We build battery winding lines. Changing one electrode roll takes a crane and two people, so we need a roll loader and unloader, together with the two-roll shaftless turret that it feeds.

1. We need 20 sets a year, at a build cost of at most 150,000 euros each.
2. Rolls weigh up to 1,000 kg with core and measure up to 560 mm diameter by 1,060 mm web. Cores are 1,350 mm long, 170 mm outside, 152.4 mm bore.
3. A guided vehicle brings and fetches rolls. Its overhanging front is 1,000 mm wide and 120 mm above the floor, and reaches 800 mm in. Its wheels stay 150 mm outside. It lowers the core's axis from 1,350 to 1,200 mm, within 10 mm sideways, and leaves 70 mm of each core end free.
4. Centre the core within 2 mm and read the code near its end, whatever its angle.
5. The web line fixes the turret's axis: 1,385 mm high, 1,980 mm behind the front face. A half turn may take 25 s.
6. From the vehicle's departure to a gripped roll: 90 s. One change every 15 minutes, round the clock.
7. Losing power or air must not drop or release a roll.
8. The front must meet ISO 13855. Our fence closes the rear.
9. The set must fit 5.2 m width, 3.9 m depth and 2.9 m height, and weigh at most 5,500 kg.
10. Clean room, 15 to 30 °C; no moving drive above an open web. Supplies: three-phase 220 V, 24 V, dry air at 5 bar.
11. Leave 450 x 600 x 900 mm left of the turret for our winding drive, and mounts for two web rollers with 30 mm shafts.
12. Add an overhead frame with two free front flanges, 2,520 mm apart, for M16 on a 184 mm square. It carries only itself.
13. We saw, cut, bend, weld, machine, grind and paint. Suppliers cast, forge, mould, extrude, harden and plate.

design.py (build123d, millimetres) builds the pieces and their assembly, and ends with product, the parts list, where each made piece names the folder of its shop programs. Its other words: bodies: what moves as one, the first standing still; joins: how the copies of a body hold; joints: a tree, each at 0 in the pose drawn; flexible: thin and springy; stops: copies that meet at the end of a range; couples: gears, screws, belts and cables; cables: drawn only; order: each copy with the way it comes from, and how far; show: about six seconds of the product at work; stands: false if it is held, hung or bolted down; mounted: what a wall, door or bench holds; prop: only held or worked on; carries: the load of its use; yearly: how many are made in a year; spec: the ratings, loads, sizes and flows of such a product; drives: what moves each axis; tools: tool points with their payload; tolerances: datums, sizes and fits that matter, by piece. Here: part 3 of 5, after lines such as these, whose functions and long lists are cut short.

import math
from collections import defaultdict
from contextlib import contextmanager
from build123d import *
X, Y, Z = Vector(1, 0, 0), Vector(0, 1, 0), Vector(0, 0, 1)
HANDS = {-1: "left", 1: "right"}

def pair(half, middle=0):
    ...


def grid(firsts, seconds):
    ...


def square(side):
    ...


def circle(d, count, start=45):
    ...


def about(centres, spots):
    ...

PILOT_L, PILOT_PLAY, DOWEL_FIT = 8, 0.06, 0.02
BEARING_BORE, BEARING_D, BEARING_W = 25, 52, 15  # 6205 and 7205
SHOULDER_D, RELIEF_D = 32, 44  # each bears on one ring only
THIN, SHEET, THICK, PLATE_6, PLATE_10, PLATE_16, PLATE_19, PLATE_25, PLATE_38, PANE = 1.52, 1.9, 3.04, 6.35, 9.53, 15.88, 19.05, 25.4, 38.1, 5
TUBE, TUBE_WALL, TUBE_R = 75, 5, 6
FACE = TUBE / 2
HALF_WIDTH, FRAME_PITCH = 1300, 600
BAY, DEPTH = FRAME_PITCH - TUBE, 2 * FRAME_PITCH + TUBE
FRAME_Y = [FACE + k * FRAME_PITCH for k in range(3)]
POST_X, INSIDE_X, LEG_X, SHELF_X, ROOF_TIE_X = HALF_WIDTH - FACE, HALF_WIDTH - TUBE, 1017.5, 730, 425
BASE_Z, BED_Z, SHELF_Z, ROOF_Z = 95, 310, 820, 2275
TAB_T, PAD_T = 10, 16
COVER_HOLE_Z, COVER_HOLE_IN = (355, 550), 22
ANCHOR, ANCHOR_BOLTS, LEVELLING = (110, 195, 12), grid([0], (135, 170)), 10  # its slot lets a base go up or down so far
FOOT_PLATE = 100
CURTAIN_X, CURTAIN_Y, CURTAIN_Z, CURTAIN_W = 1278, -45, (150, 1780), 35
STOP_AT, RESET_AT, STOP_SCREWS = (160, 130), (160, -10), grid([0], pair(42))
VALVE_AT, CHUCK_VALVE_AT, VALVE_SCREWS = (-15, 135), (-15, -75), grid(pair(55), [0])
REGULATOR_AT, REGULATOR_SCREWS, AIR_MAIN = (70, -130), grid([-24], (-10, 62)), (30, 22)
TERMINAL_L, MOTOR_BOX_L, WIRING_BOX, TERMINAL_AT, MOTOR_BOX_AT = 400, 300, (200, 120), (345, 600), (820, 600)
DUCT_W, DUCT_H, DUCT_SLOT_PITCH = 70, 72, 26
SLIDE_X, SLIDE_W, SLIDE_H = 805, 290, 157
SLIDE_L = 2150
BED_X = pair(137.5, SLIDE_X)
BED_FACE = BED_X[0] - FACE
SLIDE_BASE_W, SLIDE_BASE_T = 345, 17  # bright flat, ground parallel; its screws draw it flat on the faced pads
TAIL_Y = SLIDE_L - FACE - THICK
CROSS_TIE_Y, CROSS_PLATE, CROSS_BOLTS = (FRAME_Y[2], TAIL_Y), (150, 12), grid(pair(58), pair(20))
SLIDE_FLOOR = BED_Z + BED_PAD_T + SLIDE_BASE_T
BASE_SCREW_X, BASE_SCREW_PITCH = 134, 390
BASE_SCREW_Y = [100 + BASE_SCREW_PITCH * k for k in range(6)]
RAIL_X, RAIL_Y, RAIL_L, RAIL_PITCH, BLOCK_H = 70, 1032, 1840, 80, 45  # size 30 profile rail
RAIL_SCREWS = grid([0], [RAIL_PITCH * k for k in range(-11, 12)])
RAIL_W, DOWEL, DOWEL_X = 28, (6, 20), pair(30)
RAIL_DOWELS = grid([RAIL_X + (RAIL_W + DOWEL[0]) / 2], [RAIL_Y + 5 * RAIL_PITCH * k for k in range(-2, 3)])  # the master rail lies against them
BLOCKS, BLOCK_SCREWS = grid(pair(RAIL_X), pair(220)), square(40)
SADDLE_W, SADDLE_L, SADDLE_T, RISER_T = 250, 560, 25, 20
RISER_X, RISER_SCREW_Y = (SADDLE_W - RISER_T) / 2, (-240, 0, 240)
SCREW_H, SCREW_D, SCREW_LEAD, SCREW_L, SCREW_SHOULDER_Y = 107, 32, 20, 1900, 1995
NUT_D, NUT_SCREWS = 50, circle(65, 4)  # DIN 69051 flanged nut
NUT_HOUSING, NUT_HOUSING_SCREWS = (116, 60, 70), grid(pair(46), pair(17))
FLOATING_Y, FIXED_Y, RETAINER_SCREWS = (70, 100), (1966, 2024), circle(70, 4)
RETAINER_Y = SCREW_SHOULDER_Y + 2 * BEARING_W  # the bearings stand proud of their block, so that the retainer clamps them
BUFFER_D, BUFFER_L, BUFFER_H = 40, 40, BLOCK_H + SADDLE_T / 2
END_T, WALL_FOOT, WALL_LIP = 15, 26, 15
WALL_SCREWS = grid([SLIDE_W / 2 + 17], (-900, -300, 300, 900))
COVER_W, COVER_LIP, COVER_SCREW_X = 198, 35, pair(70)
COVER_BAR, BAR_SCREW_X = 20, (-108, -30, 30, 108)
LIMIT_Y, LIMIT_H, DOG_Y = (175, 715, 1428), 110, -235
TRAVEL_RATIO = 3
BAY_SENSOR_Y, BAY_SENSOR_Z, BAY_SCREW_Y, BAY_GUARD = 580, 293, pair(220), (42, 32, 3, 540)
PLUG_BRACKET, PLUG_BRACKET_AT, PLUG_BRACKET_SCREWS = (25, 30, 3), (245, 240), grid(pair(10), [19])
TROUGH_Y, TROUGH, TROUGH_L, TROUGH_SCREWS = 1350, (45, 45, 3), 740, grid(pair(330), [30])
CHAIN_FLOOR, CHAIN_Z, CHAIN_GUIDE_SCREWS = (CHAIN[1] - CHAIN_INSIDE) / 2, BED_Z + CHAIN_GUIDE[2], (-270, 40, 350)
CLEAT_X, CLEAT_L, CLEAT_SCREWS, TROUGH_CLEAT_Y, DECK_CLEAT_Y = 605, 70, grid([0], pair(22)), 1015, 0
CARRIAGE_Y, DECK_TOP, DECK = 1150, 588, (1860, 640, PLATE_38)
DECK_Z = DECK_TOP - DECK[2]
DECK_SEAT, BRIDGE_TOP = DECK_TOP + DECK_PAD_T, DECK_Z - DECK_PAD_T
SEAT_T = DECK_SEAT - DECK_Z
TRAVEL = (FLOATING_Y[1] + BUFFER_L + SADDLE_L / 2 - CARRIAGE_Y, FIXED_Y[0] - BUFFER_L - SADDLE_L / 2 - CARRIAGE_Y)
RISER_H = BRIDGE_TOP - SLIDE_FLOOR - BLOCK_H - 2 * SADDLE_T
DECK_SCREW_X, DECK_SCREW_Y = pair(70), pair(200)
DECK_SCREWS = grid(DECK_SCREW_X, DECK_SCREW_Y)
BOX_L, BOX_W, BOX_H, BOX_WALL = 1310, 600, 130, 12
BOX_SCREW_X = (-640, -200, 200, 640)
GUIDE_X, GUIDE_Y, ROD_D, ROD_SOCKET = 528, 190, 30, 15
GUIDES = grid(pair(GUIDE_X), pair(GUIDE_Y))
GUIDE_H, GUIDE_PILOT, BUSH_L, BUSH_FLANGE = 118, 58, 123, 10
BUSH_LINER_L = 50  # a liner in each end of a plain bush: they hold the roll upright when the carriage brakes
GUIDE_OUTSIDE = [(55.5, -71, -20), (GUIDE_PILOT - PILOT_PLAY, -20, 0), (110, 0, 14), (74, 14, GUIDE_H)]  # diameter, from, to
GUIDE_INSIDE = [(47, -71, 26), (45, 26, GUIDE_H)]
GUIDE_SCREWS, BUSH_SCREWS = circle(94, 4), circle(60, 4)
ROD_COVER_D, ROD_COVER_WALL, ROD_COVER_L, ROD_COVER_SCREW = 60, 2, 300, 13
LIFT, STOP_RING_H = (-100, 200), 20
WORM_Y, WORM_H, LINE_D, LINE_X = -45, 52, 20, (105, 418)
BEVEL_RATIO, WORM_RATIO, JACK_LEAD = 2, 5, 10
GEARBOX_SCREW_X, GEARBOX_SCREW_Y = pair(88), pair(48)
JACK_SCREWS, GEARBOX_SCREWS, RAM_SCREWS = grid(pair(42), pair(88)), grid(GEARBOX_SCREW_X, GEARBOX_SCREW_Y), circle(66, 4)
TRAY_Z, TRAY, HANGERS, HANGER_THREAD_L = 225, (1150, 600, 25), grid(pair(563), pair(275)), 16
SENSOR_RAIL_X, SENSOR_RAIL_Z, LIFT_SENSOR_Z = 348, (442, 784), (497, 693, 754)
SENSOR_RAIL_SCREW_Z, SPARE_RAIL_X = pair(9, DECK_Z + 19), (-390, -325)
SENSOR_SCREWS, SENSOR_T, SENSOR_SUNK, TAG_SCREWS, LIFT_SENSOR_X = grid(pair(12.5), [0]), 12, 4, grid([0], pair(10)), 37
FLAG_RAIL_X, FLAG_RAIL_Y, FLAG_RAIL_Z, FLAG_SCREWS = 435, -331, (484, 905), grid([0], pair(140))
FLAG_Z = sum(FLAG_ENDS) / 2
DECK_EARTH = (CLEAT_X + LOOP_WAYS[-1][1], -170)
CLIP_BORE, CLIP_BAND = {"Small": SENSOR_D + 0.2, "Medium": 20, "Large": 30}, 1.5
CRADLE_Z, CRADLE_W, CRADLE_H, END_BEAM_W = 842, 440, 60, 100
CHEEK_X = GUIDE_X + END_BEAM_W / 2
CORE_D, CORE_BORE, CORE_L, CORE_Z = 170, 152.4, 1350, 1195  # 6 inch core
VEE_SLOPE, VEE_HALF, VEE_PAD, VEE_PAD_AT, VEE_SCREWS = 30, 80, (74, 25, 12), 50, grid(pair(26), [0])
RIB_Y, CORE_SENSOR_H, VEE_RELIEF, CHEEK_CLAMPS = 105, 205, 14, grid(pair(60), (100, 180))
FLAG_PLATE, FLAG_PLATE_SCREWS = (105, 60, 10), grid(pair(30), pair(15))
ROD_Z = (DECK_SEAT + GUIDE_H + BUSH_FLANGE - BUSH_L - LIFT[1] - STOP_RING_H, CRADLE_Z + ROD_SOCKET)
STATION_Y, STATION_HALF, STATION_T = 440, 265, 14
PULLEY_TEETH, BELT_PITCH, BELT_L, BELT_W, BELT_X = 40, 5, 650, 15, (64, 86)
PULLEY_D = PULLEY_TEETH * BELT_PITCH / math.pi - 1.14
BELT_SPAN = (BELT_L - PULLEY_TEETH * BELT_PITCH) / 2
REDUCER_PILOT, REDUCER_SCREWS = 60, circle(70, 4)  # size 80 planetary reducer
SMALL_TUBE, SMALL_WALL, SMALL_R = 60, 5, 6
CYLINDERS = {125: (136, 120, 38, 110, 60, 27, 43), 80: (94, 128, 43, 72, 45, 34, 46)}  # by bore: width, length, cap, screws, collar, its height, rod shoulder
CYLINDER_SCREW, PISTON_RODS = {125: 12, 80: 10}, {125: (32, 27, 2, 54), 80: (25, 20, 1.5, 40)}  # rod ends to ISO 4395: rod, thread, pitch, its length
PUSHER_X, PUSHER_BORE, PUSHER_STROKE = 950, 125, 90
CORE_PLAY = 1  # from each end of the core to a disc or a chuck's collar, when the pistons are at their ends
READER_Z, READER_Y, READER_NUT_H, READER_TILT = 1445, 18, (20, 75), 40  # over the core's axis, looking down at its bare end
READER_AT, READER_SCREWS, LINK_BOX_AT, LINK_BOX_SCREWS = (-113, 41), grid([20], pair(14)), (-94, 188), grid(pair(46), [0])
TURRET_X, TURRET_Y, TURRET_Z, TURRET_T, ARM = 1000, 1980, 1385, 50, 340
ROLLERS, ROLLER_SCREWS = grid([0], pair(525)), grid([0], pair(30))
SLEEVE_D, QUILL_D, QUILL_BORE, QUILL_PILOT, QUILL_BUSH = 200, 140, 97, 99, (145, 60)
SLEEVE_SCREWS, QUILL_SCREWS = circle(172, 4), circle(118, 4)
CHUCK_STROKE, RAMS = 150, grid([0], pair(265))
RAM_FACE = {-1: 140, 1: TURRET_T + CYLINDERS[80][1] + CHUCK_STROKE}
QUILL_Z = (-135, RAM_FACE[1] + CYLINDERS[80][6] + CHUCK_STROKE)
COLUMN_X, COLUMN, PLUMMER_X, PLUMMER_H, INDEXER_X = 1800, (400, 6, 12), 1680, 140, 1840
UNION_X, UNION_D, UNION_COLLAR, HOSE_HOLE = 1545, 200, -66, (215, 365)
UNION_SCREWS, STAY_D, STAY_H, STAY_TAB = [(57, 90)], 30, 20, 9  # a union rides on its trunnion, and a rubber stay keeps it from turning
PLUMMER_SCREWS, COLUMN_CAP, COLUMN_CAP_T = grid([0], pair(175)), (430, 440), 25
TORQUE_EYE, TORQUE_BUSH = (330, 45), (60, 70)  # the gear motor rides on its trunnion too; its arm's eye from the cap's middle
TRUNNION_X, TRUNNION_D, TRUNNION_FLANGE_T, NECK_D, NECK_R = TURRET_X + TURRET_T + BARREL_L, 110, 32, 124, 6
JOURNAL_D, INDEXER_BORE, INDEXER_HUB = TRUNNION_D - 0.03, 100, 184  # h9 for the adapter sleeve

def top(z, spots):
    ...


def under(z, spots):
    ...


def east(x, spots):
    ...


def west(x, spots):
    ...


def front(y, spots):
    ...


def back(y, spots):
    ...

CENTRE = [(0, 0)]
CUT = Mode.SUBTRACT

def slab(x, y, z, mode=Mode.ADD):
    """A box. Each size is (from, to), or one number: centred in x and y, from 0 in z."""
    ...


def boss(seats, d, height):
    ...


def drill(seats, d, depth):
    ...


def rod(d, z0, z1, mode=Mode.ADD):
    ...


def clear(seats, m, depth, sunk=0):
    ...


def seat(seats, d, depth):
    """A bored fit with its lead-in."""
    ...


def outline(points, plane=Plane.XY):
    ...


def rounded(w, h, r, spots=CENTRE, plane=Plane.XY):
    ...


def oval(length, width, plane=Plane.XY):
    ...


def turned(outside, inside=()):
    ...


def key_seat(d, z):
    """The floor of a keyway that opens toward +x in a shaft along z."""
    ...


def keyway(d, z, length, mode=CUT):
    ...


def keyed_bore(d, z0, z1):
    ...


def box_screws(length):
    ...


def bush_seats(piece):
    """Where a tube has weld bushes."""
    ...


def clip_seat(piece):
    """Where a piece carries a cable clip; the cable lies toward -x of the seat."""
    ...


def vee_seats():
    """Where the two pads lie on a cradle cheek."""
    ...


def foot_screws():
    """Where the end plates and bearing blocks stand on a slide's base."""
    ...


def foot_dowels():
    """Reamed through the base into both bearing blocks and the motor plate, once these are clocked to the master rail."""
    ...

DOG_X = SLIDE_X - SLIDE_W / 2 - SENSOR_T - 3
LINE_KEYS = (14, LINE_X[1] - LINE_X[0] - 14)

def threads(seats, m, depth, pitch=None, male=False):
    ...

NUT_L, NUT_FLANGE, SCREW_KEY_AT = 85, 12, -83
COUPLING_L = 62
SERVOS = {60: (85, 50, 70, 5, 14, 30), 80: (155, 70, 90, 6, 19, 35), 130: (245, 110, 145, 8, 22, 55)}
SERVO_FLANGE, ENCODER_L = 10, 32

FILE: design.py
def servo_plugs(size):
    """Where the power and the encoder cable leave a servo."""
    length = SERVOS[size][0]
    return [(size / 2 + 22, 0, -0.7 * length), (size / 2 + 22, 0, -length - ENCODER_L / 2)]


def make_servo(size):
    length, pilot, screws, m, shaft, _ = SERVOS[size]
    with BuildPart() as piece:
        extrude(rounded(size, size, 5), -length)
        extrude(rounded(5 * m, 5 * m, m, circle(screws + 4 * m, 4), Plane.XY.offset(-SERVO_FLANGE)), -length, mode=CUT)
        rod(pilot - 0.04, 0, 3)
        rod(0.7 * size, -length - ENCODER_L, -length)
        for x, y, z in servo_plugs(size):
            boss(east(0, [(y, z)]), 22, x)
        rod(0.55 * size + 1, 15 - length, -15, CUT)
        rod(shaft + 0.1, -length, 3, CUT)
        clear(top(0, circle(screws, 4)), m, SERVO_FLANGE)
    return piece.part


def make_servo_rotor(size):
    length, _, _, _, shaft, reach = SERVOS[size]
    with BuildPart() as piece:
        rod(shaft, 1 - length, reach)
        rod(0.55 * size, 15.1 - length, -15.1)
        keyway(shaft, reach - 12, 20, Mode.ADD)
    return piece.part


# Planetary reducers by motor flange: length. The output face lies on z = 0.
REDUCERS = {80: 95, 60: 127}
TRAVEL_REDUCER, WHEEL_REDUCER = "planetary reducer size 80, 3:1, 40 N m", "planetary reducer size 80, three stages, 200:1, 110 N m"


def make_reducer(motor):
    length, (_, pilot, screws, m, _, _) = REDUCERS[motor], SERVOS[motor]
    with BuildPart() as piece:
        rod(80, -length, 0)
        rod(REDUCER_PILOT - 0.04, 0, 3)
        extrude(rounded(82, 82, 5, plane=Plane.XY.offset(-length)), 30)
        rod(LINE_D + 0.1, -length, 3, CUT)
        rod(56, -50, -20, CUT)
        rod(30.1, -length, -50, CUT)
        drill(under(-length, CENTRE), pilot, 4)
        drill(top(0, REDUCER_SCREWS), 6, 12)
        drill(under(-length, circle(screws, 4)), m, 12)
    return piece.part


def reducer_threads(motor):
    _, _, screws, m, _, _ = SERVOS[motor]
    return threads(top(0, REDUCER_SCREWS), 6, 12) + threads(under(-REDUCERS[motor], circle(screws, 4)), m, 12)


def make_reducer_output():
    with BuildPart() as piece:
        rod(55.9, -38, -20.1)
        rod(LINE_D, -38, 45)
        keyway(LINE_D, 33, 20, Mode.ADD)
    return piece.part


def make_reducer_input(motor):
    length, (*_, shaft, reach) = REDUCERS[motor], SERVOS[motor]
    with BuildPart() as piece:
        rod(30, 5 - length, -40)
        rod(36, -49.9, -38.1)
        keyed_bore(shaft, -length, reach + 1 - length)
    return piece.part


BEVEL_GEARBOX, GEARBOX_FOOT = "bevel gearbox 2:1, servo flange, two output shafts, 60 N m", 12


def make_bevel_gearbox():
    with BuildPart() as piece:
        slab(130, 130, (-SEAT_T, 0))
        slab(200, 130, GEARBOX_FOOT)
        slab(110, 110, 2 * WORM_H)
        slab(64, 80, (20, 88), CUT)
        drill(east(55, [(0, WORM_H)]), LINE_D + 0.1, 110)
        rod(36.1, -SEAT_T, 20, CUT)
        drill(under(-SEAT_T, CENTRE), SERVOS[130][1], 4)
        drill(under(-SEAT_T, circle(SERVOS[130][2], 4)), 8, 18)
        clear(top(GEARBOX_FOOT, GEARBOX_SCREWS), 8, GEARBOX_FOOT)
    return piece.part


def make_gearbox_input():
    with BuildPart() as piece:
        rod(36, 5 - SEAT_T, 30)
        rod(42, 20.1, WORM_H - LINE_D / 2 - 0.2)
        keyed_bore(SERVOS[130][4], -SEAT_T, 20)
    return piece.part


def make_gearbox_output():
    with BuildPart() as piece:
        rod(LINE_D, *pair(LINE_X[0] - 5))
        rod(60, 22, 31.9)
        rod(30, -31.9, -22)
        for z in pair(LINE_X[0] - 17):
            keyway(LINE_D, z, 20, Mode.ADD)
    return piece.part


JACK = "ball screw jack 25 kN, worm gearbox 5:1, screw 32 x 10, with safety nut"
JACK_FOOT, RAM_TOP = 15, CRADLE_Z - DECK_SEAT


def make_jack_housing():
    with BuildPart() as piece:
        slab(110, 200, JACK_FOOT)
        extrude(rounded(110, 140, 12), 100)
        rod(90, 100, 122)
        rod(60, -295, 0)
        rod(52, -292, 0, CUT)
        rod(SCREW_D + 0.2, 0, 122, CUT)
        rod(62, *pair(25, WORM_H), CUT)
        drill(east(55, [(WORM_Y, WORM_H)]), LINE_D + 0.1, 110)
        drill(east(30, [(WORM_Y, WORM_H)]), 31, 60)
        clear(top(JACK_FOOT, JACK_SCREWS), 10, JACK_FOOT)
    return piece.part


def make_jack_worm():
    with BuildPart() as piece:
        half = GUIDE_X - LINE_X[1] - 5
        rod(LINE_D, -half, half)
        rod(28, -29.9, 29.9)
        keyway(LINE_D, 12 - half, 20, Mode.ADD)
    return piece.part


def make_jack_screw():
    with BuildPart() as piece:
        rod(SCREW_D, -185, RAM_TOP)
        rod(88, RAM_TOP - 16, RAM_TOP)
        drill(top(RAM_TOP, RAM_SCREWS), 10, 16)
    return piece.part


def make_plain_bush():
    with BuildPart() as piece:
        rod(GUIDE_INSIDE[1][0] - 0.02, BUSH_FLANGE - BUSH_L, 0)
        rod(74, 0, BUSH_FLANGE)
        seat(top(BUSH_FLANGE, CENTRE), ROD_D + 0.06, BUSH_L)
        rod(ROD_D + 4, BUSH_FLANGE - BUSH_L + BUSH_LINER_L, BUSH_FLANGE - BUSH_LINER_L, CUT)
        clear(top(BUSH_FLANGE, BUSH_SCREWS), 6, BUSH_FLANGE, sunk=6)
    return piece.part


def toothed_rim(z0, z1):
    with BuildSketch(Plane.XY.offset(z0)) as sketch:
        Circle(PULLEY_D / 2)
        with PolarLocations(PULLEY_D / 2 - 0.5, PULLEY_TEETH):
            Circle(1.6, mode=CUT)
    extrude(sketch.sketch, z1 - z0)
    for z in (z0 - 1.5, z1):
        rod(PULLEY_D + 7, z, z + 1.5)


def make_wheel_pulley():
    with BuildPart() as piece:
        rod(48, -24, 24)
        rod(SHOULDER_D, -25, 25)
        toothed_rim(*pair(8.5, (BELT_X[0] - BELT_X[1]) / 2))
        keyed_bore(BEARING_BORE, -25, 25)
    return piece.part


def make_motor_pulley():
    with BuildPart() as piece:
        rod(38, -21, 31)
        toothed_rim(-19.5, 19.5)
        keyed_bore(LINE_D, -21, 31)
        slab((-20, 0), 1.5, (22, 31), CUT)
    return piece.part


def make_timing_belt():
    with BuildPart() as piece:
        extrude(oval(BELT_SPAN + PULLEY_D + 3.5, PULLEY_D + 3.5), BELT_W / 2, both=True)  # without its teeth
        extrude(oval(BELT_SPAN + PULLEY_D, PULLEY_D), BELT_W / 2, both=True, mode=CUT)
    return piece.part


PUSHER_CYLINDER = "tie-rod air cylinder 125 x 90, magnetic piston, reed switches, flow controls, 7363 N at 6 bar"
CHUCK_CYLINDER = "ISO air cylinder 80 x 150, spring end lock with the rod in, magnetic piston, reed switch, flow controls, 3016 N at 6 bar"
LONG_CYLINDER = CHUCK_CYLINDER + ", extended rod"
PORT_D = 10


def cylinder_ports(bore, stroke):
    width, length, cap, *_ = CYLINDERS[bore]
    return [(width / 2, 0, z) for z in (-cap / 2, cap / 2 - length - stroke)]


def cylinder_seats(bore, stroke):
    _, length, _, screws, *_ = CYLINDERS[bore]
    return top(0, square(screws)) + under(-length - stroke, square(screws))


def make_cylinder(bore, stroke):
    width, length, cap, _, collar, collar_h, _ = CYLINDERS[bore]
    length += stroke
    with BuildPart() as piece:
        for z in (-cap, -length):
            extrude(rounded(width, width, 6, plane=Plane.XY.offset(z)), cap)
        rod(bore + 7, -length, 0)
        boss(top(-length, square(CYLINDERS[bore][3])), 12, length)  # tie rods
        rod(collar, -length - 4, collar_h)
        rod(bore, cap - length, -cap, CUT)
        rod(PISTON_RODS[bore][0] + 0.2, -cap, collar_h, CUT)
        drill(cylinder_seats(bore, stroke), CYLINDER_SCREW[bore], 16)
        cushions = [(0, z) for _, _, z in cylinder_ports(bore, stroke)]
        drill(front(-width / 2, cushions) + back(width / 2, cushions), 12, 3)
        drill(east(width / 2, [port[1:] for port in cylinder_ports(bore, stroke)]), PORT_D, 10)
    return piece.part


def make_piston_rod(bore, stroke, extension=0):
    (_, length, cap, _, _, _, shoulder), (d, m, _, thread) = CYLINDERS[bore], PISTON_RODS[bore]
    shoulder += extension
    with BuildPart() as piece:
        rod(bore - 0.2, cap - length - stroke, -cap - stroke)
        rod(d, -cap - stroke, shoulder)
        rod(m, shoulder, shoulder + thread)
        for x in pair(d / 2):
            slab(pair(1.5, x), d, (shoulder - 10, shoulder - 3), CUT)
    return piece.part


def rod_thread(bore, extension=0):
    _, m, pitch, length = PISTON_RODS[bore]
    return threads(top(CYLINDERS[bore][6] + extension + length, CENTRE), m, length, pitch, male=True)


def reeds(bore, stroke):
    """Where the piston stands with the rod out, and with the rod in."""
    return -CYLINDERS[bore][1] / 2, -CYLINDERS[bore][1] / 2 - stroke


EXTENSION = RAM_FACE[1] - RAM_FACE[-1]
REED_Y, REED_TOP = CYLINDERS[PUSHER_BORE][3] / 2, 72


def make_pusher_cylinder():
    with BuildPart() as piece:
        add(make_cylinder(PUSHER_BORE, PUSHER_STROKE))
        for z, y in grid(reeds(PUSHER_BORE, PUSHER_STROKE), pair(REED_Y)):
            slab((REED_Y, REED_TOP), pair(7, y), pair(14, z))
    return piece.part


def make_chuck_cylinder():
    with BuildPart() as piece:
        add(make_cylinder(80, CHUCK_STROKE))
        x, _, z = cylinder_ports(80, CHUCK_STROKE)[1]
        boss(east(x, [(26, z)]), 28, 20)  # end lock: a spring drops its bolt behind the piston, and only air at this port lifts it
        for z in reeds(80, CHUCK_STROKE):
            slab((x - 5, x), 7, pair(14, z))
    return piece.part


CHUCK, CHUCK_HUB_T = "air-expanding core chuck for 152.4 mm cores, three lugs, stop collar, on its own ball bearings, air through the hub", 14
CHUCK_SINK = 18  # round the button heads in the hub, and through the head to reach them
COLLAR_Z = TURRET_X + QUILL_Z[0] - CHUCK_STROKE - CORE_L / 2 - CORE_PLAY
# Radius and z along a head: the collar that stops the core, the land that carries it, a ramp of 8 degrees that lifts it on, and the nose
CHUCK_HEAD = [(82, CHUCK_HUB_T + 0.5), (84, CHUCK_HUB_T + 2.5), (84, COLLAR_Z), (75.5, COLLAR_Z), (75.5, 84), (72, 109), (53, 124)]


def make_chuck_hub():
    with BuildPart() as piece:
        revolve(turned([(QUILL_PILOT - PILOT_PLAY, -PILOT_L, 0), (QUILL_D - 2, 0, CHUCK_HUB_T)]), Axis.Z)
        rod(60, 0, 80)
        rod(72, 60, 80)
        clear(top(CHUCK_HUB_T, QUILL_SCREWS), 10, CHUCK_HUB_T)
        drill(top(CHUCK_HUB_T, QUILL_SCREWS), CHUCK_SINK, 6)
    return piece.part

def make_chuck_head():
    with BuildPart() as piece:
        (land, end), tip = CHUCK_HEAD[4], CHUCK_HEAD[-1][1]
        revolve(outline([(30.05, CHUCK_HEAD[0][1]), *CHUCK_HEAD, (0, tip), (0, 80.1), (36.1, 80.1), (36.1, 59.9), (30.05, 59.9)], Plane.XZ), Axis.Z)
        lug = [(land - 5, COLLAR_Z + 2), (land + 0.4, COLLAR_Z + 2), (land + 0.4, end - 6), (land - 0.1, end - 2), (land - 5, end - 2)]
        for turn in (0, 120, 240):  # the lugs, which air spreads in the core, are drawn in and fixed
            extrude(outline(lug, Plane(Rot(0, 0, turn) * Plane.XZ.location)), 5, both=True)
        drill(top(tip, QUILL_SCREWS), CHUCK_SINK, tip)
    return piece.part


ROLLER_SLIDE, INDICATOR_H = (80, 175, 60), 32


def slide_spindle():
    return back(ROLLER_SLIDE[1] / 2, [(0, 36)])[0]


def make_roller_slide():
    with BuildPart() as piece:
        slab(*ROLLER_SLIDE)
        slab(60, 70, ROLLER_SLIDE[2] + 8)
        drill(top(ROLLER_SLIDE[2] + 8, CENTRE), 30, 25)
        boss([slide_spindle()], 10, INDICATOR_H + 12)
        boss(top(ROLLER_SLIDE[2], [(0, 76)]), 16, 22)  # clamping lever
        slab(10, (40, 76), pair(4, ROLLER_SLIDE[2] + 18))
        drill(under(0, ROLLER_SCREWS), 10, 18)
    return piece.part


def make_position_indicator():
    with BuildPart() as piece:
        extrude(rounded(47, 33, 8), INDICATOR_H)
        rod(10.1, 0, INDICATOR_H, CUT)
    return piece.part


def make_slide_knob():
    with BuildPart() as piece:
        revolve(turned([(20, 0, 10), (40, 10, 26)]), Axis.Z)
        drill(under(0, CENTRE), 10, 15)
    return piece.part


def make_roller_bearing_block():
    with BuildPart() as piece:
        slab(80, 105, 62)
        rod(72, 0, 76)
        drill(top(76, CENTRE), 56, 3)
        drill(top(76, CENTRE), 30, 35)
        drill(east(40, [(0, 42)]) + west(-40, [(0, 42)]), 9, 4)  # grease ports
        drill(under(0, ROLLER_SCREWS), 10, 18)
    return piece.part


PLUMMER, PLUMMER_FOOT = "pillow block SN 524 with spherical roller bearing and adapter sleeve, shaft 110", 45


def make_pillow_block():
    with BuildPart() as piece:
        slab(120, 410, PLUMMER_FOOT)
        slab(110, 230, PLUMMER_H)
        boss(east(-55, [(0, PLUMMER_H)]), 260, 110)
        drill(east(55, [(0, PLUMMER_H)]), 140.1, 110)
        drill(east(29, [(0, PLUMMER_H)]), 170.1, 58)
        for spot in top(0, PLUMMER_SCREWS):
            extrude(oval(32, 26, Plane(spot * Rot(0, 0, 90))), PLUMMER_FOOT, mode=CUT)
    return piece.part


def make_pillow_block_ring():
    with BuildPart() as piece:
        rod(140, -60, 60)
        rod(170, -28.9, 28.9)
        rod(120, -72, 60)  # the adapter sleeve, which its lock nut draws into the ring's taper; the three are drawn as one
        seat(under(-72, CENTRE), TRUNNION_D, 132)
        slab((-60, 0), 3, (-72, 60), CUT)
    return piece.part


UNION = "rotary air union, six ways, with slip ring, eight ways 24 V 2 A, bore 110, clamp hub and stay arm"


def make_air_union():
    with BuildPart() as piece:
        slab((-35, 70), (-30, 105), (STAY_H, STAY_H + STAY_TAB))
        slab(70, 60, (STAY_H, PLUMMER_H))
        boss(east(-35, [(0, PLUMMER_H)]), UNION_D, 70)
        drill(east(35, [(0, PLUMMER_H)]), 150.1, 70)
        clear(under(STAY_H, UNION_SCREWS), 8, STAY_TAB)
    return piece.part


def make_air_union_rotor():
    with BuildPart() as piece:
        rod(170, UNION_COLLAR, -35.1)
        rod(150, -36, 36)
        rod(160, 35.1, 40)
        seat(under(UNION_COLLAR, CENTRE), TRUNNION_D, 40 - UNION_COLLAR)
        slab((-85, 0), 3, (UNION_COLLAR, -42), CUT)
    return piece.part


INDEXER = "shaft-mounted servo gear motor 220 V 1000 W, 4500 N m at 1.5 rpm, hollow shaft 100, with torque arm, brake and absolute encoder"
INDEX_MOTOR_H, INDEX_MOTOR_END = 260, 420


def make_index_gear_motor():
    with BuildPart() as piece:
        y, z = -TORQUE_EYE[0], TORQUE_EYE[1]
        extrude(outline([(-130, 60), (-130, 180), (y, z + 40), (y, z - 40)], Plane.YZ), 15, both=True)
        boss(east(-30, [(y, z)]), 90, 60)
        drill(east(30, [(y, z)]), TORQUE_BUSH[0], 60)
        extrude(rounded(280, 330, 40, [(0, 175)], Plane.YZ), 90, both=True)
        boss(front(0, [(0, INDEX_MOTOR_H)]), 150, 230)
        extrude(rounded(130, 130, 15, [(0, INDEX_MOTOR_H)], Plane.XZ.offset(230)), INDEX_MOTOR_END - 230)
        drill(east(90, [(0, PLUMMER_H)]), 150.1, 180)
        drill(east(40, [(0, PLUMMER_H)]), 232, 80)
    return piece.part


def make_index_output():
    with BuildPart() as piece:
        rod(150, *pair(INDEXER_HUB / 2))
        rod(230, -39.9, 39.9)
        keyed_bore(INDEXER_BORE, *pair(INDEXER_HUB / 2))
        seat(under(-INDEXER_HUB / 2, CENTRE), INDEXER_BORE, 1)
    return piece.part


def make_sensor(eye):
    with BuildPart() as piece:
        extrude(rounded(32, 20, 2), SENSOR_T)
        clear(top(SENSOR_T, SENSOR_SCREWS), 3, SENSOR_T, sunk=SENSOR_SUNK)
        drill(eye, 7, 0.5)
    return piece.part


CURTAIN_L = CURTAIN_Z[1] - CURTAIN_Z[0]
CURTAIN_ENDS = top(CURTAIN_L, CENTRE) + under(0, CENTRE)


def make_light_curtain():
    with BuildPart() as piece:
        extrude(rounded(CURTAIN_W, CURTAIN_W, 5), CURTAIN_L)
        slab((-CURTAIN_W / 2, 1.5 - CURTAIN_W / 2), 18, (20, CURTAIN_L - 20), CUT)  # window
        for y in pair(CURTAIN_W / 2):
            slab(5, pair(2, y), (15, CURTAIN_L - 15), CUT)
        drill(CURTAIN_ENDS, 6, 12)
    return piece.part


def make_bay_sensor():
    with BuildPart() as piece:
        slab(610, BAY_GUARD[0] - 2 * BAY_GUARD[2] - 0.1, (5, 46))
        clear(front(-BAY_GUARD[0] / 2, grid(BAY_SCREW_Y, [18])), 5, BAY_GUARD[0])
    return piece.part


def make_code_reader():
    with BuildPart() as piece:
        extrude(rounded(66, 44, 4), 36)
        drill(front(-22, [(0, READER_Y)]), 24, 2)  # window
        clear(top(36, READER_SCREWS), 3, 36)
    return piece.part


def make_reader_link_box():
    with BuildPart() as piece:
        extrude(rounded(120, 84, 6), 36)
        extrude(rounded(78, 66, 4), 46)
        boss(front(-42, grid((-36, -12, 12, 36), [18])), 18, 22)
        clear(top(36, LINK_BOX_SCREWS), 3, 36)
    return piece.part


def make_button_box(head_d, reach):
    with BuildPart() as piece:
        extrude(rounded(68, 68, 6), 53)
        extrude(rounded(30, 100, 5), 4)
        rod(24, 53, reach)
        rod(head_d, reach - 14, reach)
        clear(top(4, STOP_SCREWS), 5, 4)
    return piece.part


SIGNAL_GLANDS = grid([38 * (k - 4.5) for k in range(10)], (24, 60, 96))  # M16, for 4 to 10 mm
MOTOR_GLANDS, GLAND_L = grid([54 * k for k in range(-2, 3)], (33, 87)), 22  # M20, for 6 to 12 mm: a row for power, and one for the encoders
VALVE_X, VALVE_T = (-28, 0, 28), 62


def wiring_box(length, glands, flats):
    height, depth = WIRING_BOX
    extrude(rounded(length, height, 6), depth)
    for x in pair(length / 2 - 20):
        slab(pair(12, x), (-height / 2 - 45, height / 2 + 25), 3)
    boss(front(-height / 2, glands), flats, GLAND_L)
    clear(top(3, box_screws(length)), 5, 3)


def make_terminal_box():
    with BuildPart() as piece:
        wiring_box(TERMINAL_L, SIGNAL_GLANDS, 20)
        slab(120, 44, (WIRING_BOX[1], WIRING_BOX[1] + 28))  # the cabinet's plug, 24 poles and earth
        boss(top(WIRING_BOX[1], grid((110, 150), [0])), 16, 16)  # M12 sockets for fieldbus and Ethernet
    return piece.part


def make_motor_plug_box():
    with BuildPart() as piece:
        wiring_box(MOTOR_BOX_L, MOTOR_GLANDS, 24)
        boss(top(WIRING_BOX[1], grid([x for x, _ in MOTOR_GLANDS[::2]], pair(45))), 26, 22)  # M23 sockets
    return piece.part


def make_valve_block(valves):
    with BuildPart() as piece:
        slab(130, 110, 3)
        slab(98, 110, 28)
        with GridLocations(98 / valves, 1, valves, 1):
            slab(98 / valves - 1, 130, (28, VALVE_T))
        clear(top(3, VALVE_SCREWS), 5, 3)
    return piece.part


def make_filter_regulator():
    with BuildPart() as piece:
        slab((-30, 22), (-18, 70), 3)
        slab(40, (10, 50), 43)
        boss(front(10, [(0, 23)]), 36, 95)  # bowl
        boss(back(50, [(0, 30)]), 16, 30)  # knob
        boss(top(43, [(0, AIR_MAIN[0])]), 36, 14)  # gauge
        boss(east(20, [AIR_MAIN]), 20, 22)
        boss(top(AIR_MAIN[1], [(32, AIR_MAIN[0])]), 12, 45)  # takes the line's hose
        clear(top(3, REGULATOR_SCREWS), 5, 3)
    return piece.part


def make_duct(length):
    half = DUCT_W / 2
    wall = [(half, 0), (half, DUCT_H - 7), (half - 2.5, DUCT_H - 6), (half - 2.5, DUCT_H - 2), (half - 1.8, DUCT_H - 2), (half - 2.5, DUCT_H), (half - 4.3, DUCT_H),
            (half - 4.3, DUCT_H - 7.5), (half - 2, DUCT_H - 8.5), (half - 2, 2)]
    with BuildPart() as piece:
        extrude(outline(wall + [(-y, z) for y, z in wall[::-1]], Plane.YZ), length / 2, both=True)
        with GridLocations(DUCT_SLOT_PITCH, 1, int(length / DUCT_SLOT_PITCH), 1):
            slab(13, DUCT_W, (12, DUCT_H - 12), CUT)
        clear(under(0, grid((0, *pair(length / 2 - 50)), [0])), 5, 2)  # for the floor's plugs
    return piece.part


def make_duct_lid(length, holes=0):
    half = DUCT_W / 2
    edge = [(half, 1.6), (half, -4.5), (half - 1.6, -4.5), (half - 2.3, -2.1), (half - 1.6, -2.1), (half - 1.6, 0)]
    with BuildPart() as piece:
        extrude(outline(edge + [(-y, z) for y, z in edge[::-1]], Plane.YZ), length / 2, both=True)
        if holes:
            drill(under(0, [(length * ((k + 0.5) / holes - 0.5), 18 * (-1) ** k) for k in range(holes)]), 6, 1.6)
    return piece.part


# Where each copy goes, on which body, and in what order

PLACE, COPIES, BODIES = {}, defaultdict(list), defaultdict(list, frame=[])
JOINS, JOINTS, COUPLES, STOPS, DRIVES, ORDER, CABLES = [], [], [], [], [], [], []


class Fitter:
    """Fits pieces about an origin. With side = -1 all that it is told is mirrored in x."""

    def __init__(self, side=1, origin=(0, 0, 0), body="frame", steps=ORDER):
        self.side, self.origin, self.body, self.steps = side, Vector(origin), body, steps

    def way(self, way):
        x, y, z = way
        return Vector(self.side * x, y, z)

    def at(self, x, y, z, up=Z, along=X):
        """The place of a piece whose z points up, and whose x along."""
        return Location(Plane(self.origin + self.way((x, y, z)), x_dir=self.way(along), z_dir=self.way(up)))

    def flat(self, x, y, z, thickness):
        """The place of a flat piece, which is turned over for the other side."""
        return self.at(x, y, z) if self.side > 0 else self.at(x, y, z + thickness, -Z)

    def on(self, body, side=None):
        return Fitter(side or self.side, self.origin, body, self.steps)

    def copy(self, piece, place, body=None):
        name = f"{piece}-{len(COPIES[piece]) + 1}"
        PLACE[name] = place
        COPIES[piece].append(name)
        BODIES[body or self.body].append(name)
        return name

    def step(self, names, way, travel):
        """way: where it comes from, or a list of moves from its place outward."""
        if isinstance(way, list):
            self.steps.append({"put": names, "path": [list(self.way(move)) for move in way]})
        else:
            self.steps.append({"put": names, "from": list(self.way(way).normalized()), "travel": travel})

    def put_all(self, piece, places, way, travel=None, **joins):
        names = [self.copy(piece, place) for place in places]
        self.step(names, way, travel or (int(piece.split("x")[-1]) + 5 if " screw M" in piece else 100))
        JOINS.extend([name, other, kind] for name in names for kind, others in joins.items() for other in others)
        return names

    def put(self, piece, place, way=Z, **joins):
        return self.put_all(piece, [place], way, **joins)[0]

    def unit(self, parts, way, travel=100):
        """A bought unit, as (piece, place, body) for each of its parts."""
        names = [self.copy(*part) for part in parts]
        self.step(names, way, travel)
        return names

    def screw(self, piece, through, seats, travel=None):
        """Screws at seats of one copy, or of several that lie alike."""
        places = [PLACE[name] * spot for name in ([through] if isinstance(through, str) else through) for spot in seats]
        return self.put_all(piece, places, self.way(places[0].z_axis.direction), travel)

    def weld_bushes(self, piece, tubes):
        seats = bush_seats(piece)
        JOINS.extend([bush, tubes[k // len(seats)], "weld"] for k, bush in enumerate(self.screw("Weld bush", tubes, seats, 30)))

    def dowel(self, piece, tight_in, seats):
        JOINS.extend([pin, tight_in, "press"] for pin in self.screw(piece, tight_in, seats, 70))

    def anchor_bolts(self, angle, wall, bolts):
        self.screw("Cap screw M10x30", self.screw("End washer", angle, east(wall, bolts)), top(2.5, CENTRE))

    def clip(self, size, on):
        self.screw("Button screw M5x10", self.screw(f"{size} cable clip", on, [clip_seat(on.split("-")[0])], 50), top(2 * CLIP_BAND, CENTRE))

    def earth(self, place, way):
        """An earth lug under a screw of its own, on a spot that is masked from the paint."""
        self.screw("Button screw M5x8", self.put("Earth lug", place, way), top(1, CENTRE))

    @contextmanager
    def group(self, name, way, travel=300):
        """What is built aside, and then brought in as one."""
        bench = Fitter(self.side, self.origin, self.body, [])
        yield bench
        self.steps.append({"group": name, "steps": bench.steps})
        self.step(["@" + name], way, travel)


def joint(name, kind, on, at, axis, **more):
    JOINTS.append({"name": name, "type": kind, "on": on, "moves": name, "at": list(at), "axis": list(axis), **more})


def couple(follows, drive, between, **more):
    COUPLES.append({"follows": follows, "drive": drive, "between": between, **more})


def stop(name, at, *between):
    STOPS.append({"joint": name, "at": at, "between": list(between)})


def drive(name, by, rated, peak, speed, **more):
    DRIVES.append({"joint": name, "by": by, "rated": rated, "peak": peak, "speed": speed, **more})


def fit_bearing(f, place, way, inner, outer, rings=("Inner ring", "Outer ring")):
    return f.unit([(rings[0], place, inner), (rings[1], place, outer)], way)


def fit_sensors(f, piece, places, way):
    names = f.put_all(piece, places, way)
    f.screw("Cap screw M3x12", names, top(SENSOR_T - SENSOR_SUNK, SENSOR_SCREWS), 25)


def fit_gear_servo(f, kind, size, place, way, plate_t, output, rotor, ratio):
    """A planetary reducer on its plate with the servo behind it."""
    case, out, sun = f.unit([(f"{kind} reducer", place, None), (f"{kind} reducer output", place, output), (f"{kind} reducer input", place, rotor)], way)
    f.screw(f"Cap screw M6x{round(plate_t) + 10}", case, top(plate_t, REDUCER_SCREWS))
    place = place * Pos(0, 0, -REDUCERS[size])
    motor = f.unit([(f"{kind} motor", place, None), (f"{kind} rotor", place, rotor)], way)
    f.screw(f"Cap screw M{SERVOS[size][3]}x20", motor[0], under(-SERVO_FLANGE, circle(SERVOS[size][2], 4)))
    joint(rotor, "hinge", "frame", place.position, way)
    couple(rotor, output, [sun, out], ratio=ratio, unit=True)
    return out, motor


def fit_base(side):
    """The welded base of one side, with its shelf and the bed of its slide. All seams are MIG welds."""
    low, high, floor = BASE_Z + FACE, SHELF_Z - FACE, Fitter(side)
    plate = floor.put("Foot plate", floor.at(HALF_WIDTH - FOOT_PLATE / 2 - 1, FRAME_Y[0], 0))
    with floor.group(f"{HANDS[side]} base", Z) as f:
        posts, inner, outer, feet, shelf_ties = [], [], [], [], []
        for y in FRAME_Y:
            rails = [f.put("Bay rail", f.at(x, y - FACE - BAY, z, Y), Y, weld=[on[-1]])
                     for x, z, on in ((POST_X, low, posts), (POST_X, high, posts), (BED_X[0], low, inner)) if on]
            posts.append(f.put("Lower post", f.at(POST_X, y, BASE_Z), Y, weld=rails[:2]))
            tie = f.put("Base tie", f.at(BED_X[0] + FACE, y, low, X, Z), -X, weld=posts[-1:])
            inner.append(f.put("Long stub", f.at(BED_X[0], y, BASE_Z), -X, weld=[tie, *rails[2:]]))
            leg = f.put("Shelf leg", f.at(LEG_X, y, BASE_Z + TUBE), weld=[tie])
            outer.append(f.put("Short stub", f.at(BED_X[1], y, BASE_Z + TUBE), weld=[tie]))
            shelf_ties.append(f.put("Shelf tie", f.at(SHELF_X + TUBE, y, high, X, Z), weld=[leg, posts[-1]]))
            feet += [(POST_X, y, posts[-1]), (BED_X[0], y, inner[-1]), (BED_X[1], y, tie)]
        for piece, x, stubs, tail in (("Outer bed rail", BED_X[1], outer, "Tail stub"), ("Inner bed rail", BED_X[0], inner, "Long stub")):
            rail = f.put(piece, f.at(x, THICK, BED_Z - FACE, Y, Z), -X, weld=stubs)
            f.put("Bed cap", f.at(x, THICK, BED_Z - FACE, -Y, side * X if side * (SLIDE_X - x) > 0 else Z), -Y, weld=[rail])
            f.put("Tube cap", f.at(x, SLIDE_L - THICK, BED_Z - FACE, Y), Y, weld=[rail])
            f.put_all("Bed pad", [f.at(SLIDE_X + math.copysign(BASE_SCREW_X, x - SLIDE_X), y, BED_Z) for y in BASE_SCREW_Y[1::3]], -X, weld=[rail])
            stubs.append(f.put(tail, f.at(x, TAIL_Y, BASE_Z), -Z, weld=[rail]))
            feet.append((x, TAIL_Y, stubs[-1]))
        f.put("Rear tie", f.at(BED_X[0] + FACE, TAIL_Y, low, X, Z), Y, weld=[inner[-1], outer[-1]])
        f.weld_bushes("Tail stub", outer[-1:])
        for y, stub in zip(CROSS_TIE_Y, inner[2:]):
            f.put("Cross tie pad", f.at(BED_FACE, y, low, -X, Y), -X, weld=[stub])
        rail = f.put("Shelf rail", f.at(SHELF_X + FACE, THICK, high, Y), -X, weld=shelf_ties)
        for y, way in ((THICK, -Y), (DEPTH - THICK, Y)):
            f.put("Tube cap", f.at(SHELF_X + FACE, y, high, way), way, weld=[rail])
        tie = f.put("Shelf tie", f.at(SHELF_X + TUBE, STATION_Y - STATION_HALF, high, X, Z), weld=[rail, COPIES["Bay rail"][-5]])
        f.weld_bushes("Lower post", posts)
        f.weld_bushes("Shelf tie", [*shelf_ties, tie])
        f.put("Station plate", f.at(SHELF_X, STATION_Y, SHELF_Z), weld=[rail, tie, shelf_ties[1]])
        f.put("Front shelf sheet", f.flat(SHELF_X, 0, SHELF_Z, THICK), weld=[rail, shelf_ties[0]])
        f.put("Rear shelf sheet", f.flat(SHELF_X, STATION_Y + STATION_HALF, SHELF_Z, THICK), weld=[rail, shelf_ties[2]])
        pads = f.put_all("Tapped pad", [f.at(x, y, BASE_Z - PAD_T) for x, y, _ in feet], -Z)
        JOINS.extend([pad, above, "weld"] for pad, (_, _, above) in zip(pads, feet))
        f.screw("Foot lock nut", pads, under(0, CENTRE))
        screws = f.put_all("Levelling foot", [f.at(x, y, THICK if above == posts[0] else 0) for x, y, above in feet], -Z)
    JOINS.append([screws[0], plate, "rests"])
    f = floor
    f.earth(f.at(LEG_X + COVER_HOLE_IN, TUBE, COVER_HOLE_Z[0], Y, -Z), Y)
    for k, (x, y) in enumerate([(HALF_WIDTH, FRAME_Y[side > 0]), (HALF_WIDTH, FRAME_Y[2]), (BED_X[1] + FACE, TAIL_Y)]):
        with f.group(f"{HANDS[side]} anchor {k}", X) as g:
            angle = g.put("Anchor angle", g.at(x, y, 0))
            g.put_all("Anchor gusset", [g.at(x + ANCHOR[2], v, ANCHOR[2]) for v in pair(32, y)], Z, weld=[angle])
        f.anchor_bolts(angle, ANCHOR[2], ANCHOR_BOLTS)
    f.screw("Button screw M5x10", f.put("Plug bracket", f.at(BED_FACE, *PLUG_BRACKET_AT, Z, -X), -X), east(PLUG_BRACKET[2], PLUG_BRACKET_SCREWS))
    with f.group(f"{HANDS[side]} bay sensor", -X) as g:
        place = g.at(BED_FACE - BAY_GUARD[0] / 2, BAY_SENSOR_Y, BAY_SENSOR_Z + 18, -Z, Y)
        g.put("Bay sensor guard", place)
        g.put("Bay sensor", place, -Z)
    f.put_all("Cap screw M5x50", [f.at(BED_FACE - BAY_GUARD[0], BAY_SENSOR_Y + y, BAY_SENSOR_Z, -X, Y) for y in BAY_SCREW_Y], -X)
    trough = f.put("Cable trough", f.at(BED_FACE, TROUGH_Y, BED_Z, -Z, -X), -X)
    f.screw("Button screw M5x10", trough, east(TROUGH[2], TROUGH_SCREWS))
    if side > 0:
        guide = f.put("Chain guide", f.at(CLEAT_X, TROUGH_Y, BED_Z, Z, Y))
        f.screw("Button screw M5x6", guide, under(-TROUGH[2], grid(CHAIN_GUIDE_SCREWS, [0])))
        f.screw("Button screw M5x10", f.put("Energy chain", f.at(CLEAT_X, TROUGH_CLEAT_Y, CHAIN_Z)), top(CHAIN_FLOOR, CLEAT_SCREWS))


def fit_cross_ties():
    """They hold the gauge of the two beds, behind the vehicle's bay and under the carriage's tray."""
    f, z = Fitter(), BASE_Z + FACE
    for k, y in enumerate(CROSS_TIE_Y):
        with f.group(f"cross tie {k}", Y, SLIDE_L) as g:
            tie = g.put("Cross tie", g.at(0, y, z, X, Z))
            plates = [g.put("Cross tie plate", g.at(side * (BED_FACE - PAD_T), y, z, -side * X, Y), side * X, weld=[tie]) for side in HANDS]
        for plate in plates:
            f.screw("Cap screw M10x25", plate, top(CROSS_PLATE[1], CROSS_BOLTS))


def fit_slide(side):
    hand = HANDS[side]
    screw_body, saddle_top = f"{hand} screw", BLOCK_H + SADDLE_T
    with Fitter(1, (side * SLIDE_X, 0, SLIDE_FLOOR)).group(f"{hand} slide", Y) as f:
        base = f.put("Slide base", f.at(0, 0, 0))
        f.dowel("Slide dowel", base, top(5 - DOWEL[1], RAIL_DOWELS))
        for x in pair(RAIL_X):
            blocks = [("Rail block", f.at(x, CARRIAGE_Y + v, 0), "travel") for u, v in BLOCKS if u == x]
            rail, *_ = f.unit([("Profile rail", f.at(x, RAIL_Y, 0), None)], Z)
            f.screw("Cap screw M8x30", rail, top(14, RAIL_SCREWS))
            f.unit(blocks, Y)
        moving = f.on("travel")
        with moving.group(f"{hand} saddle", Z) as g:
            saddle = g.put("Saddle", g.at(0, CARRIAGE_Y, BLOCK_H))
            g.put_all("Riser", [g.at(x, CARRIAGE_Y, saddle_top) for x in pair(RISER_X)], Z)
            g.screw("Cap screw M8x40", saddle, under(0, grid(pair(RISER_X), RISER_SCREW_Y)))
        moving.screw("Cap screw M8x25", saddle, top(SADDLE_T - 8.5, about(BLOCKS, BLOCK_SCREWS)))

        def on_axis(y, up=Y):
            return f.at(0, y, SCREW_H, up, -X)

        with f.on(screw_body).group(f"{hand} ball screw", Z) as g:
            nut_y = CARRIAGE_Y + NUT_HOUSING[1] / 2
            shaft, nut = g.unit([("Ball screw", on_axis(SCREW_SHOULDER_Y, -Y), None), ("Ball nut", on_axis(nut_y), "travel")], Z)
            housing = g.on("travel").put("Nut housing", on_axis(CARRIAGE_Y), -Y)
            g.on("travel").screw("Cap screw M8x25", nut, top(NUT_FLANGE, NUT_SCREWS))
            still = g.on("frame")
            with still.group(f"{hand} fixed bearing", Y) as h:
                fixed = h.put("Fixed bearing block", on_axis(FIXED_Y[0]))
                rings = h.unit([("Thrust inner ring", on_axis(SCREW_SHOULDER_Y), screw_body), ("Thrust outer ring", on_axis(SCREW_SHOULDER_Y), None)], Y)
                retainer = h.put("Bearing retainer", on_axis(RETAINER_Y), Y)
                h.screw("Cap screw M6x20", retainer, top(PLATE_6, RETAINER_SCREWS))
                stop("travel", TRAVEL[1], saddle, h.put("End buffer", h.at(0, FIXED_Y[0], BUFFER_H, -Y), -Y))
            g.put("Bearing lock nut", on_axis(RETAINER_Y), Y)
            g.put("Line key", PLACE[shaft] * key_seat(LINE_D, SCREW_KEY_AT), -X)
            end = SCREW_SHOULDER_Y - SCREW_L - BEARING_W
            inner, outer = fit_bearing(g, on_axis(end), -Y, screw_body, "frame")
            g.put("Circlip", on_axis(end, -Y), -Y, snap=[shaft])
            floating = still.put("Floating bearing block", on_axis(FLOATING_Y[0]), -Y)
            JOINS.extend([[inner, shaft, "press"], [rings[0], shaft, "press"]])
            buffer = still.copy("End buffer", f.at(0, FLOATING_Y[1], BUFFER_H, Y))
            still.step([buffer], Y, travel=40)
            stop("travel", TRAVEL[0], saddle, buffer)
        front_feet, block_feet, rear_feet = (under(-SLIDE_BASE_T, spots) for spots in foot_screws())
        f.screw("Cap screw M8x30", base, block_feet)
        # The second rail and the nut housing are tightened while the saddle is run along the master rail
        moving.screw("Cap screw M8x60", housing, back(saddle_top - SCREW_H + NUT_HOUSING[2] - 25, NUT_HOUSING_SCREWS))
        coupling = f.on(screw_body).put("Coupling", on_axis(SLIDE_L - END_T - 2 - COUPLING_L), Y, clamp=[shaft])
        joint(screw_body, "hinge", "frame", on_axis(SCREW_SHOULDER_Y).position, Y)
        couple(screw_body, "travel", [shaft, nut], ratio=-360 / SCREW_LEAD, unit=True)
        with f.group(f"{hand} travel drive", Y) as g:
            g.put("Slide motor plate", g.at(0, SLIDE_L - END_T / 2, 0))
            out, motor = fit_gear_servo(g, "Travel", 80, on_axis(SLIDE_L, -Y), Y, END_T, screw_body, f"{hand} travel rotor", TRAVEL_RATIO)
        JOINS.append([coupling, out, "clamp"])
        f.dowel("Slide dowel", base, under(PILOT_L, foot_dowels()))
        f.screw("Cap screw M8x30", base, rear_feet)
        with f.group(f"{hand} slide front", -Y) as g:
            plate = g.put("Slide front plate", g.at(0, END_T / 2, 0))
            g.put("Cover bar", g.at(0, END_T + COVER_BAR / 2, SLIDE_H - SHEET - COVER_BAR / 2), Y)
            g.screw("Cap screw M5x20", plate, front(6 - END_T / 2, grid(BAR_SCREW_X, [SLIDE_H - SHEET - COVER_BAR / 2])))
        f.screw("Cap screw M8x30", base, front_feet)
    drive("travel", motor, 1900, 5700, 250, brake=True)
    f = Fitter(1, f.origin)
    f.screw("Cap screw M10x30", base, top(0, grid(pair(BASE_SCREW_X), BASE_SCREW_Y)), 260)  # the second slide is clocked parallel to the first
    walls = f.put_all("Slide wall", [f.at(0, SLIDE_L / 2, 0, Z, way) for way in (X, -X)], [(SLIDE_H + 40) * Z, (SLIDE_L + 400) * Y])
    f.screw("Button screw M5x10", walls, top(THICK, WALL_SCREWS))
    cover = f.put("Slide cover", f.at(0, 0, SLIDE_H - SHEET), [80 * Z, (SLIDE_L + 400) * Y])
    f.screw("Button screw M5x10", cover, top(SHEET, grid(COVER_SCREW_X, (END_T + COVER_BAR / 2, SLIDE_L - END_T / 2))))
    bridge = f.on("travel").put("Bridge", f.at(0, CARRIAGE_Y, saddle_top + RISER_H), Y)
    f.on("travel").screw("Cap screw M8x30", bridge, top(SADDLE_T - 9, grid(pair(RISER_X), RISER_SCREW_Y)), 80)
    f = f.on("frame", side)
    fit_sensors(f, "Proximity sensor", [f.at(-SLIDE_W / 2, y, LIMIT_H, -X, Y) for y in LIMIT_Y], -X)


def fit_cradle(f):
    with f.on("lift").group("cradle", Z) as g:
        tubes = [g.put("Cradle tube", g.at(0, -(CRADLE_W - SMALL_TUBE) / 2, CRADLE_Z + CRADLE_H / 2, X, -Y))]
        beams = g.put_all("Cradle end beam", [g.at(x, 0, CRADLE_Z) for x in pair(GUIDE_X)], Z, weld=tubes)
        tubes.append(g.put("Cradle tube", g.at(0, (CRADLE_W - SMALL_TUBE) / 2, CRADLE_Z + CRADLE_H / 2, X, -Y), weld=beams))
        g.put("Cradle floor", g.at(0, 0, CRADLE_Z + CRADLE_H), weld=tubes)
        cheeks = []
        for side, beam in zip(HANDS, beams):
            h = g.on("lift", side)
            cheeks.append(h.put("Cradle cheek", h.at(CHEEK_X, 0, CRADLE_Z), X, weld=[beam]))
            h.put_all("Cheek rib", [h.at(CHEEK_X, y, CRADLE_Z + CRADLE_H) for y in pair(RIB_Y)], Z, weld=[beam, cheeks[-1]])
        for place in [PLACE[cheek] * spot for cheek in cheeks for spot in vee_seats()]:
            g.screw("Cap screw M5x16", g.put("Cradle pad", place), top(VEE_PAD[2] - 6, VEE_SCREWS))
        fit_sensors(g, "Light sensor", [g.at(CHEEK_X, 0, CRADLE_Z + CORE_SENSOR_H, -X, -Z)], -X)
        g.clip("Small", tubes[0])
        rods = g.put_all("Guide rod", [g.at(x, y, ROD_Z[0]) for x, y in GUIDES], -Z)
        g.screw("Cap screw M12x45", beams, top(CRADLE_H - 20, grid([0], pair(GUIDE_Y))))
        rings = g.put_all("Stop ring", [g.at(x, y, CRADLE_Z - STOP_RING_H) for x, y in GUIDES], -Z)
        JOINS.extend([ring, on, "press"] for ring, on in zip(rings, rods))
    f.on("lift").screw("Cap screw M10x60", beams, top(CRADLE_H - 14, RAM_SCREWS))
    lower = f.on("lift").put_all("Stop ring", [PLACE[name] for name in rods], -Z)
    JOINS.extend([ring, on, "press"] for ring, on in zip(lower, rods))
    f.on("lift").screw("Cap screw M12x25", f.on("lift").screw("Stop washer", rods, under(0, CENTRE)), top(4, CENTRE))
    stop("lift", LIFT[0], rings[0], "Plain bush-1")
    stop("lift", LIFT[1], lower[0], "Plain bush-1")


def fit_lift_drive(f):
    place, line = f.at(0, WORM_Y, DECK_SEAT), f.at(0, WORM_Y, DECK_SEAT + WORM_H, X, Z)
    joint("line shaft", "hinge", "travel", line.position, X)
    with f.group("lift gearing", Z) as bench:
        case, pinion, out = bench.unit([("Bevel gearbox", place, None), ("Gearbox input", place, "lift rotor"), ("Gearbox output", line, "line shaft")], Z)
        for side, hand in HANDS.items():
            g = bench.on("line shaft", side)
            axis, spot = g.at(0, WORM_Y, DECK_SEAT + WORM_H, X, Z), f.at(side * GUIDE_X, 0, DECK_SEAT)
            near = g.put("Coupling", axis * Pos(0, 0, LINE_X[0] - (COUPLING_L + 5) / 2), X, clamp=[out])
            with g.group(f"{hand} line shaft", X) as h:
                shaft = h.put("Line shaft", axis * Pos(0, 0, LINE_X[0]))
                h.put_all("Line key", [PLACE[shaft] * key_seat(LINE_D, z) for z in LINE_KEYS], Z)
            far = g.put("Coupling", axis * Pos(0, 0, LINE_X[1] - (COUPLING_L - 5) / 2), X, clamp=[shaft])
            _, worm, nut, ram = g.unit([("Jack housing", spot, "travel"), ("Jack worm", axis * Pos(0, 0, GUIDE_X), None),
                                        ("Jack nut", spot * Pos(0, 0, WORM_H - 24.9), f"{hand} jack nut"), ("Jack screw", spot, "lift")], X)
            JOINS.extend([[near, shaft, "clamp"], [far, worm, "clamp"]])
            joint(f"{hand} jack nut", "hinge", "travel", spot.position, Z)
            couple(f"{hand} jack nut", "lift", [nut, ram], ratio=-360 / JACK_LEAD, unit=True)
    f.screw("Cap screw M8x30", case, top(GEARBOX_FOOT, GEARBOX_SCREWS))
    f.screw("Cap screw M10x35", COPIES["Jack housing"], top(JACK_FOOT, JACK_SCREWS))
    couple("line shaft", "right jack nut", [worm, nut], ratio=WORM_RATIO, unit=True)
    place = f.at(0, WORM_Y, DECK_Z)
    motor = f.unit([("Lift motor", place, None), ("Lift rotor", place, "lift rotor")], -Z)
    f.screw("Cap screw M8x25", motor[0], under(-SERVO_FLANGE, circle(SERVOS[130][2], 4)))
    joint("lift rotor", "hinge", "travel", place.position, Z)
    couple("lift rotor", "line shaft", [pinion, out], ratio=BEVEL_RATIO, unit=True)
    drive("lift", motor, 17000, 40000, 50, brake=True)


def fit_lift_sensors(f):
    face = -DECK[1] / 2
    with f.group("sensor rail", -Y) as g:
        rail = g.put("Sensor rail", g.at(SENSOR_RAIL_X, face - 10, SENSOR_RAIL_Z[0]))
        tags = g.put_all("Sensor tag", [g.at(SENSOR_RAIL_X, face, z, Y) for z in LIFT_SENSOR_Z], Y)
        g.screw("Button screw M5x10", tags, top(THICK, TAG_SCREWS))
        fit_sensors(g, "Lift sensor", [g.at(SENSOR_RAIL_X + LIFT_SENSOR_X, face, z, -Y) for z in LIFT_SENSOR_Z], -Y)
    f.screw("Cap screw M5x30", rail, front(-10, [(0, z - SENSOR_RAIL_Z[0]) for z in SENSOR_RAIL_SCREW_Z]))
    z = CRADLE_Z + CRADLE_H / 2
    with f.on("lift").group("flag rail", -Y) as g:
        plate = g.put("Flag plate", g.at(FLAG_RAIL_X, -CRADLE_W / 2, z, -Y))
        g.put("Flag post", PLACE[plate] * Pos(0, 0, FLAG_PLATE[2]), -Y, weld=[plate])
        rail = g.put("Flag rail", g.at(FLAG_RAIL_X, FLAG_RAIL_Y - 10, FLAG_RAIL_Z[0]), -Y)
        g.screw("Cap screw M5x30", rail, front(-10, about([(0, z - FLAG_RAIL_Z[0])], TAG_SCREWS)))
        g.screw("Button screw M5x10", g.put("Lift flag", g.at(FLAG_RAIL_X, FLAG_RAIL_Y, FLAG_Z, Y), Y, travel=30), top(THICK, FLAG_SCREWS))
    f.on("lift").screw("Button screw M5x16", plate, top(FLAG_PLATE[2], FLAG_PLATE_SCREWS))

def fit_carriage():
    joint("travel", "slide", "frame", (0, CARRIAGE_Y, DECK_Z), Y, range=list(TRAVEL))
    joint("lift", "slide", "travel", (0, CARRIAGE_Y, CRADLE_Z), Z, range=list(LIFT))
    floor = Fitter(1, (0, CARRIAGE_Y, 0), "travel")
    with floor.group("carriage", Y) as f:
        deck = f.put("Deck", f.at(0, 0, DECK_Z))
        f.put_all("Jack pad", [f.at(x, 0, DECK_TOP) for x in pair(GUIDE_X)], Z, weld=[deck])
        f.put_all("Gearbox pad", [f.at(x, WORM_Y, DECK_TOP) for x in GEARBOX_SCREW_X], Z, weld=[deck])
        f.put_all("Bridge pad", [f.at(x + u, 0, DECK_Z, -Z) for x, u in grid(pair(SLIDE_X), DECK_SCREW_X)], -Z, weld=[deck])
        fit_lift_drive(f)
        guides = f.put_all("Guide housing", [f.at(x, y, DECK_SEAT) for x, y in GUIDES], Z)
        f.screw("Cap screw M8x30", guides, top(GUIDE_OUTSIDE[2][2], GUIDE_SCREWS))
        bushes = f.screw("Plain bush", guides, top(GUIDE_H, CENTRE))
        f.screw("Cap screw M6x16", bushes, top(BUSH_FLANGE - 6, BUSH_SCREWS))
        f.put_all("Tray hanger", [f.at(x, y, TRAY_Z + SHEET) for x, y in HANGERS], -Z)
        f.screw("Cap screw M5x50", deck, top(DECK[2], HANGERS))
        f.screw("Button screw M5x12", f.put("Cable cleat", f.at(CLEAT_X, DECK_CLEAT_Y, DECK_Z, -Z), -Z), top(CHAIN_FLOOR, CLEAT_SCREWS))
        f.earth(f.at(*DECK_EARTH, DECK_Z, -Z, Y), -Z)
        with f.group("lift box", Z) as g:
            lid = g.put("Box lid", g.at(0, 0, DECK_TOP + BOX_H))
            sides = g.put_all("Box side", [g.at(0, y, DECK_TOP) for y in pair((BOX_W - BOX_WALL) / 2)], -Z, weld=[lid])
            g.put_all("Box end", [g.at(x, 0, DECK_TOP) for x in pair((BOX_L - BOX_WALL) / 2)], -Z, weld=[lid, *sides])
            g.clip("Small", lid)
        f.screw("Cap screw M6x50", deck, under(0, grid(BOX_SCREW_X, pair((BOX_W - BOX_WALL) / 2))))
        fit_cradle(f)
        covers = f.put_all("Rod cover", [f.at(x, y, DECK_Z) for x, y in GUIDES], -Z)
        for seats in (east(ROD_COVER_D / 2, [(0, -ROD_COVER_SCREW)]), west(-ROD_COVER_D / 2, [(0, -ROD_COVER_SCREW)])):
            f.screw("Thread lock screw M4x6", covers, seats)
        plugs = f.put_all("Tube plug", [f.at(x, y, DECK_Z - ROD_COVER_L) for x, y in GUIDES], -Z)
        JOINS.extend([plug, cover, "press"] for plug, cover in zip(plugs, covers))
        f.screw("Button screw M5x10", f.put("Tray", f.at(0, 0, TRAY_Z), -Z), under(0, HANGERS))
        dogs = f.put_all("Travel dog", [f.at(side * DOG_X, DOG_Y, DECK_Z, Z, side * X) for side in HANDS], -Z)
        f.screw("Button screw M5x10", dogs, under(-THICK, about([(-28, 0)], TAG_SCREWS)))
        fit_lift_sensors(f)
    floor.screw("Cap screw M12x65", deck, top(DECK[2], about(grid(pair(SLIDE_X), [0]), DECK_SCREWS)), 90)
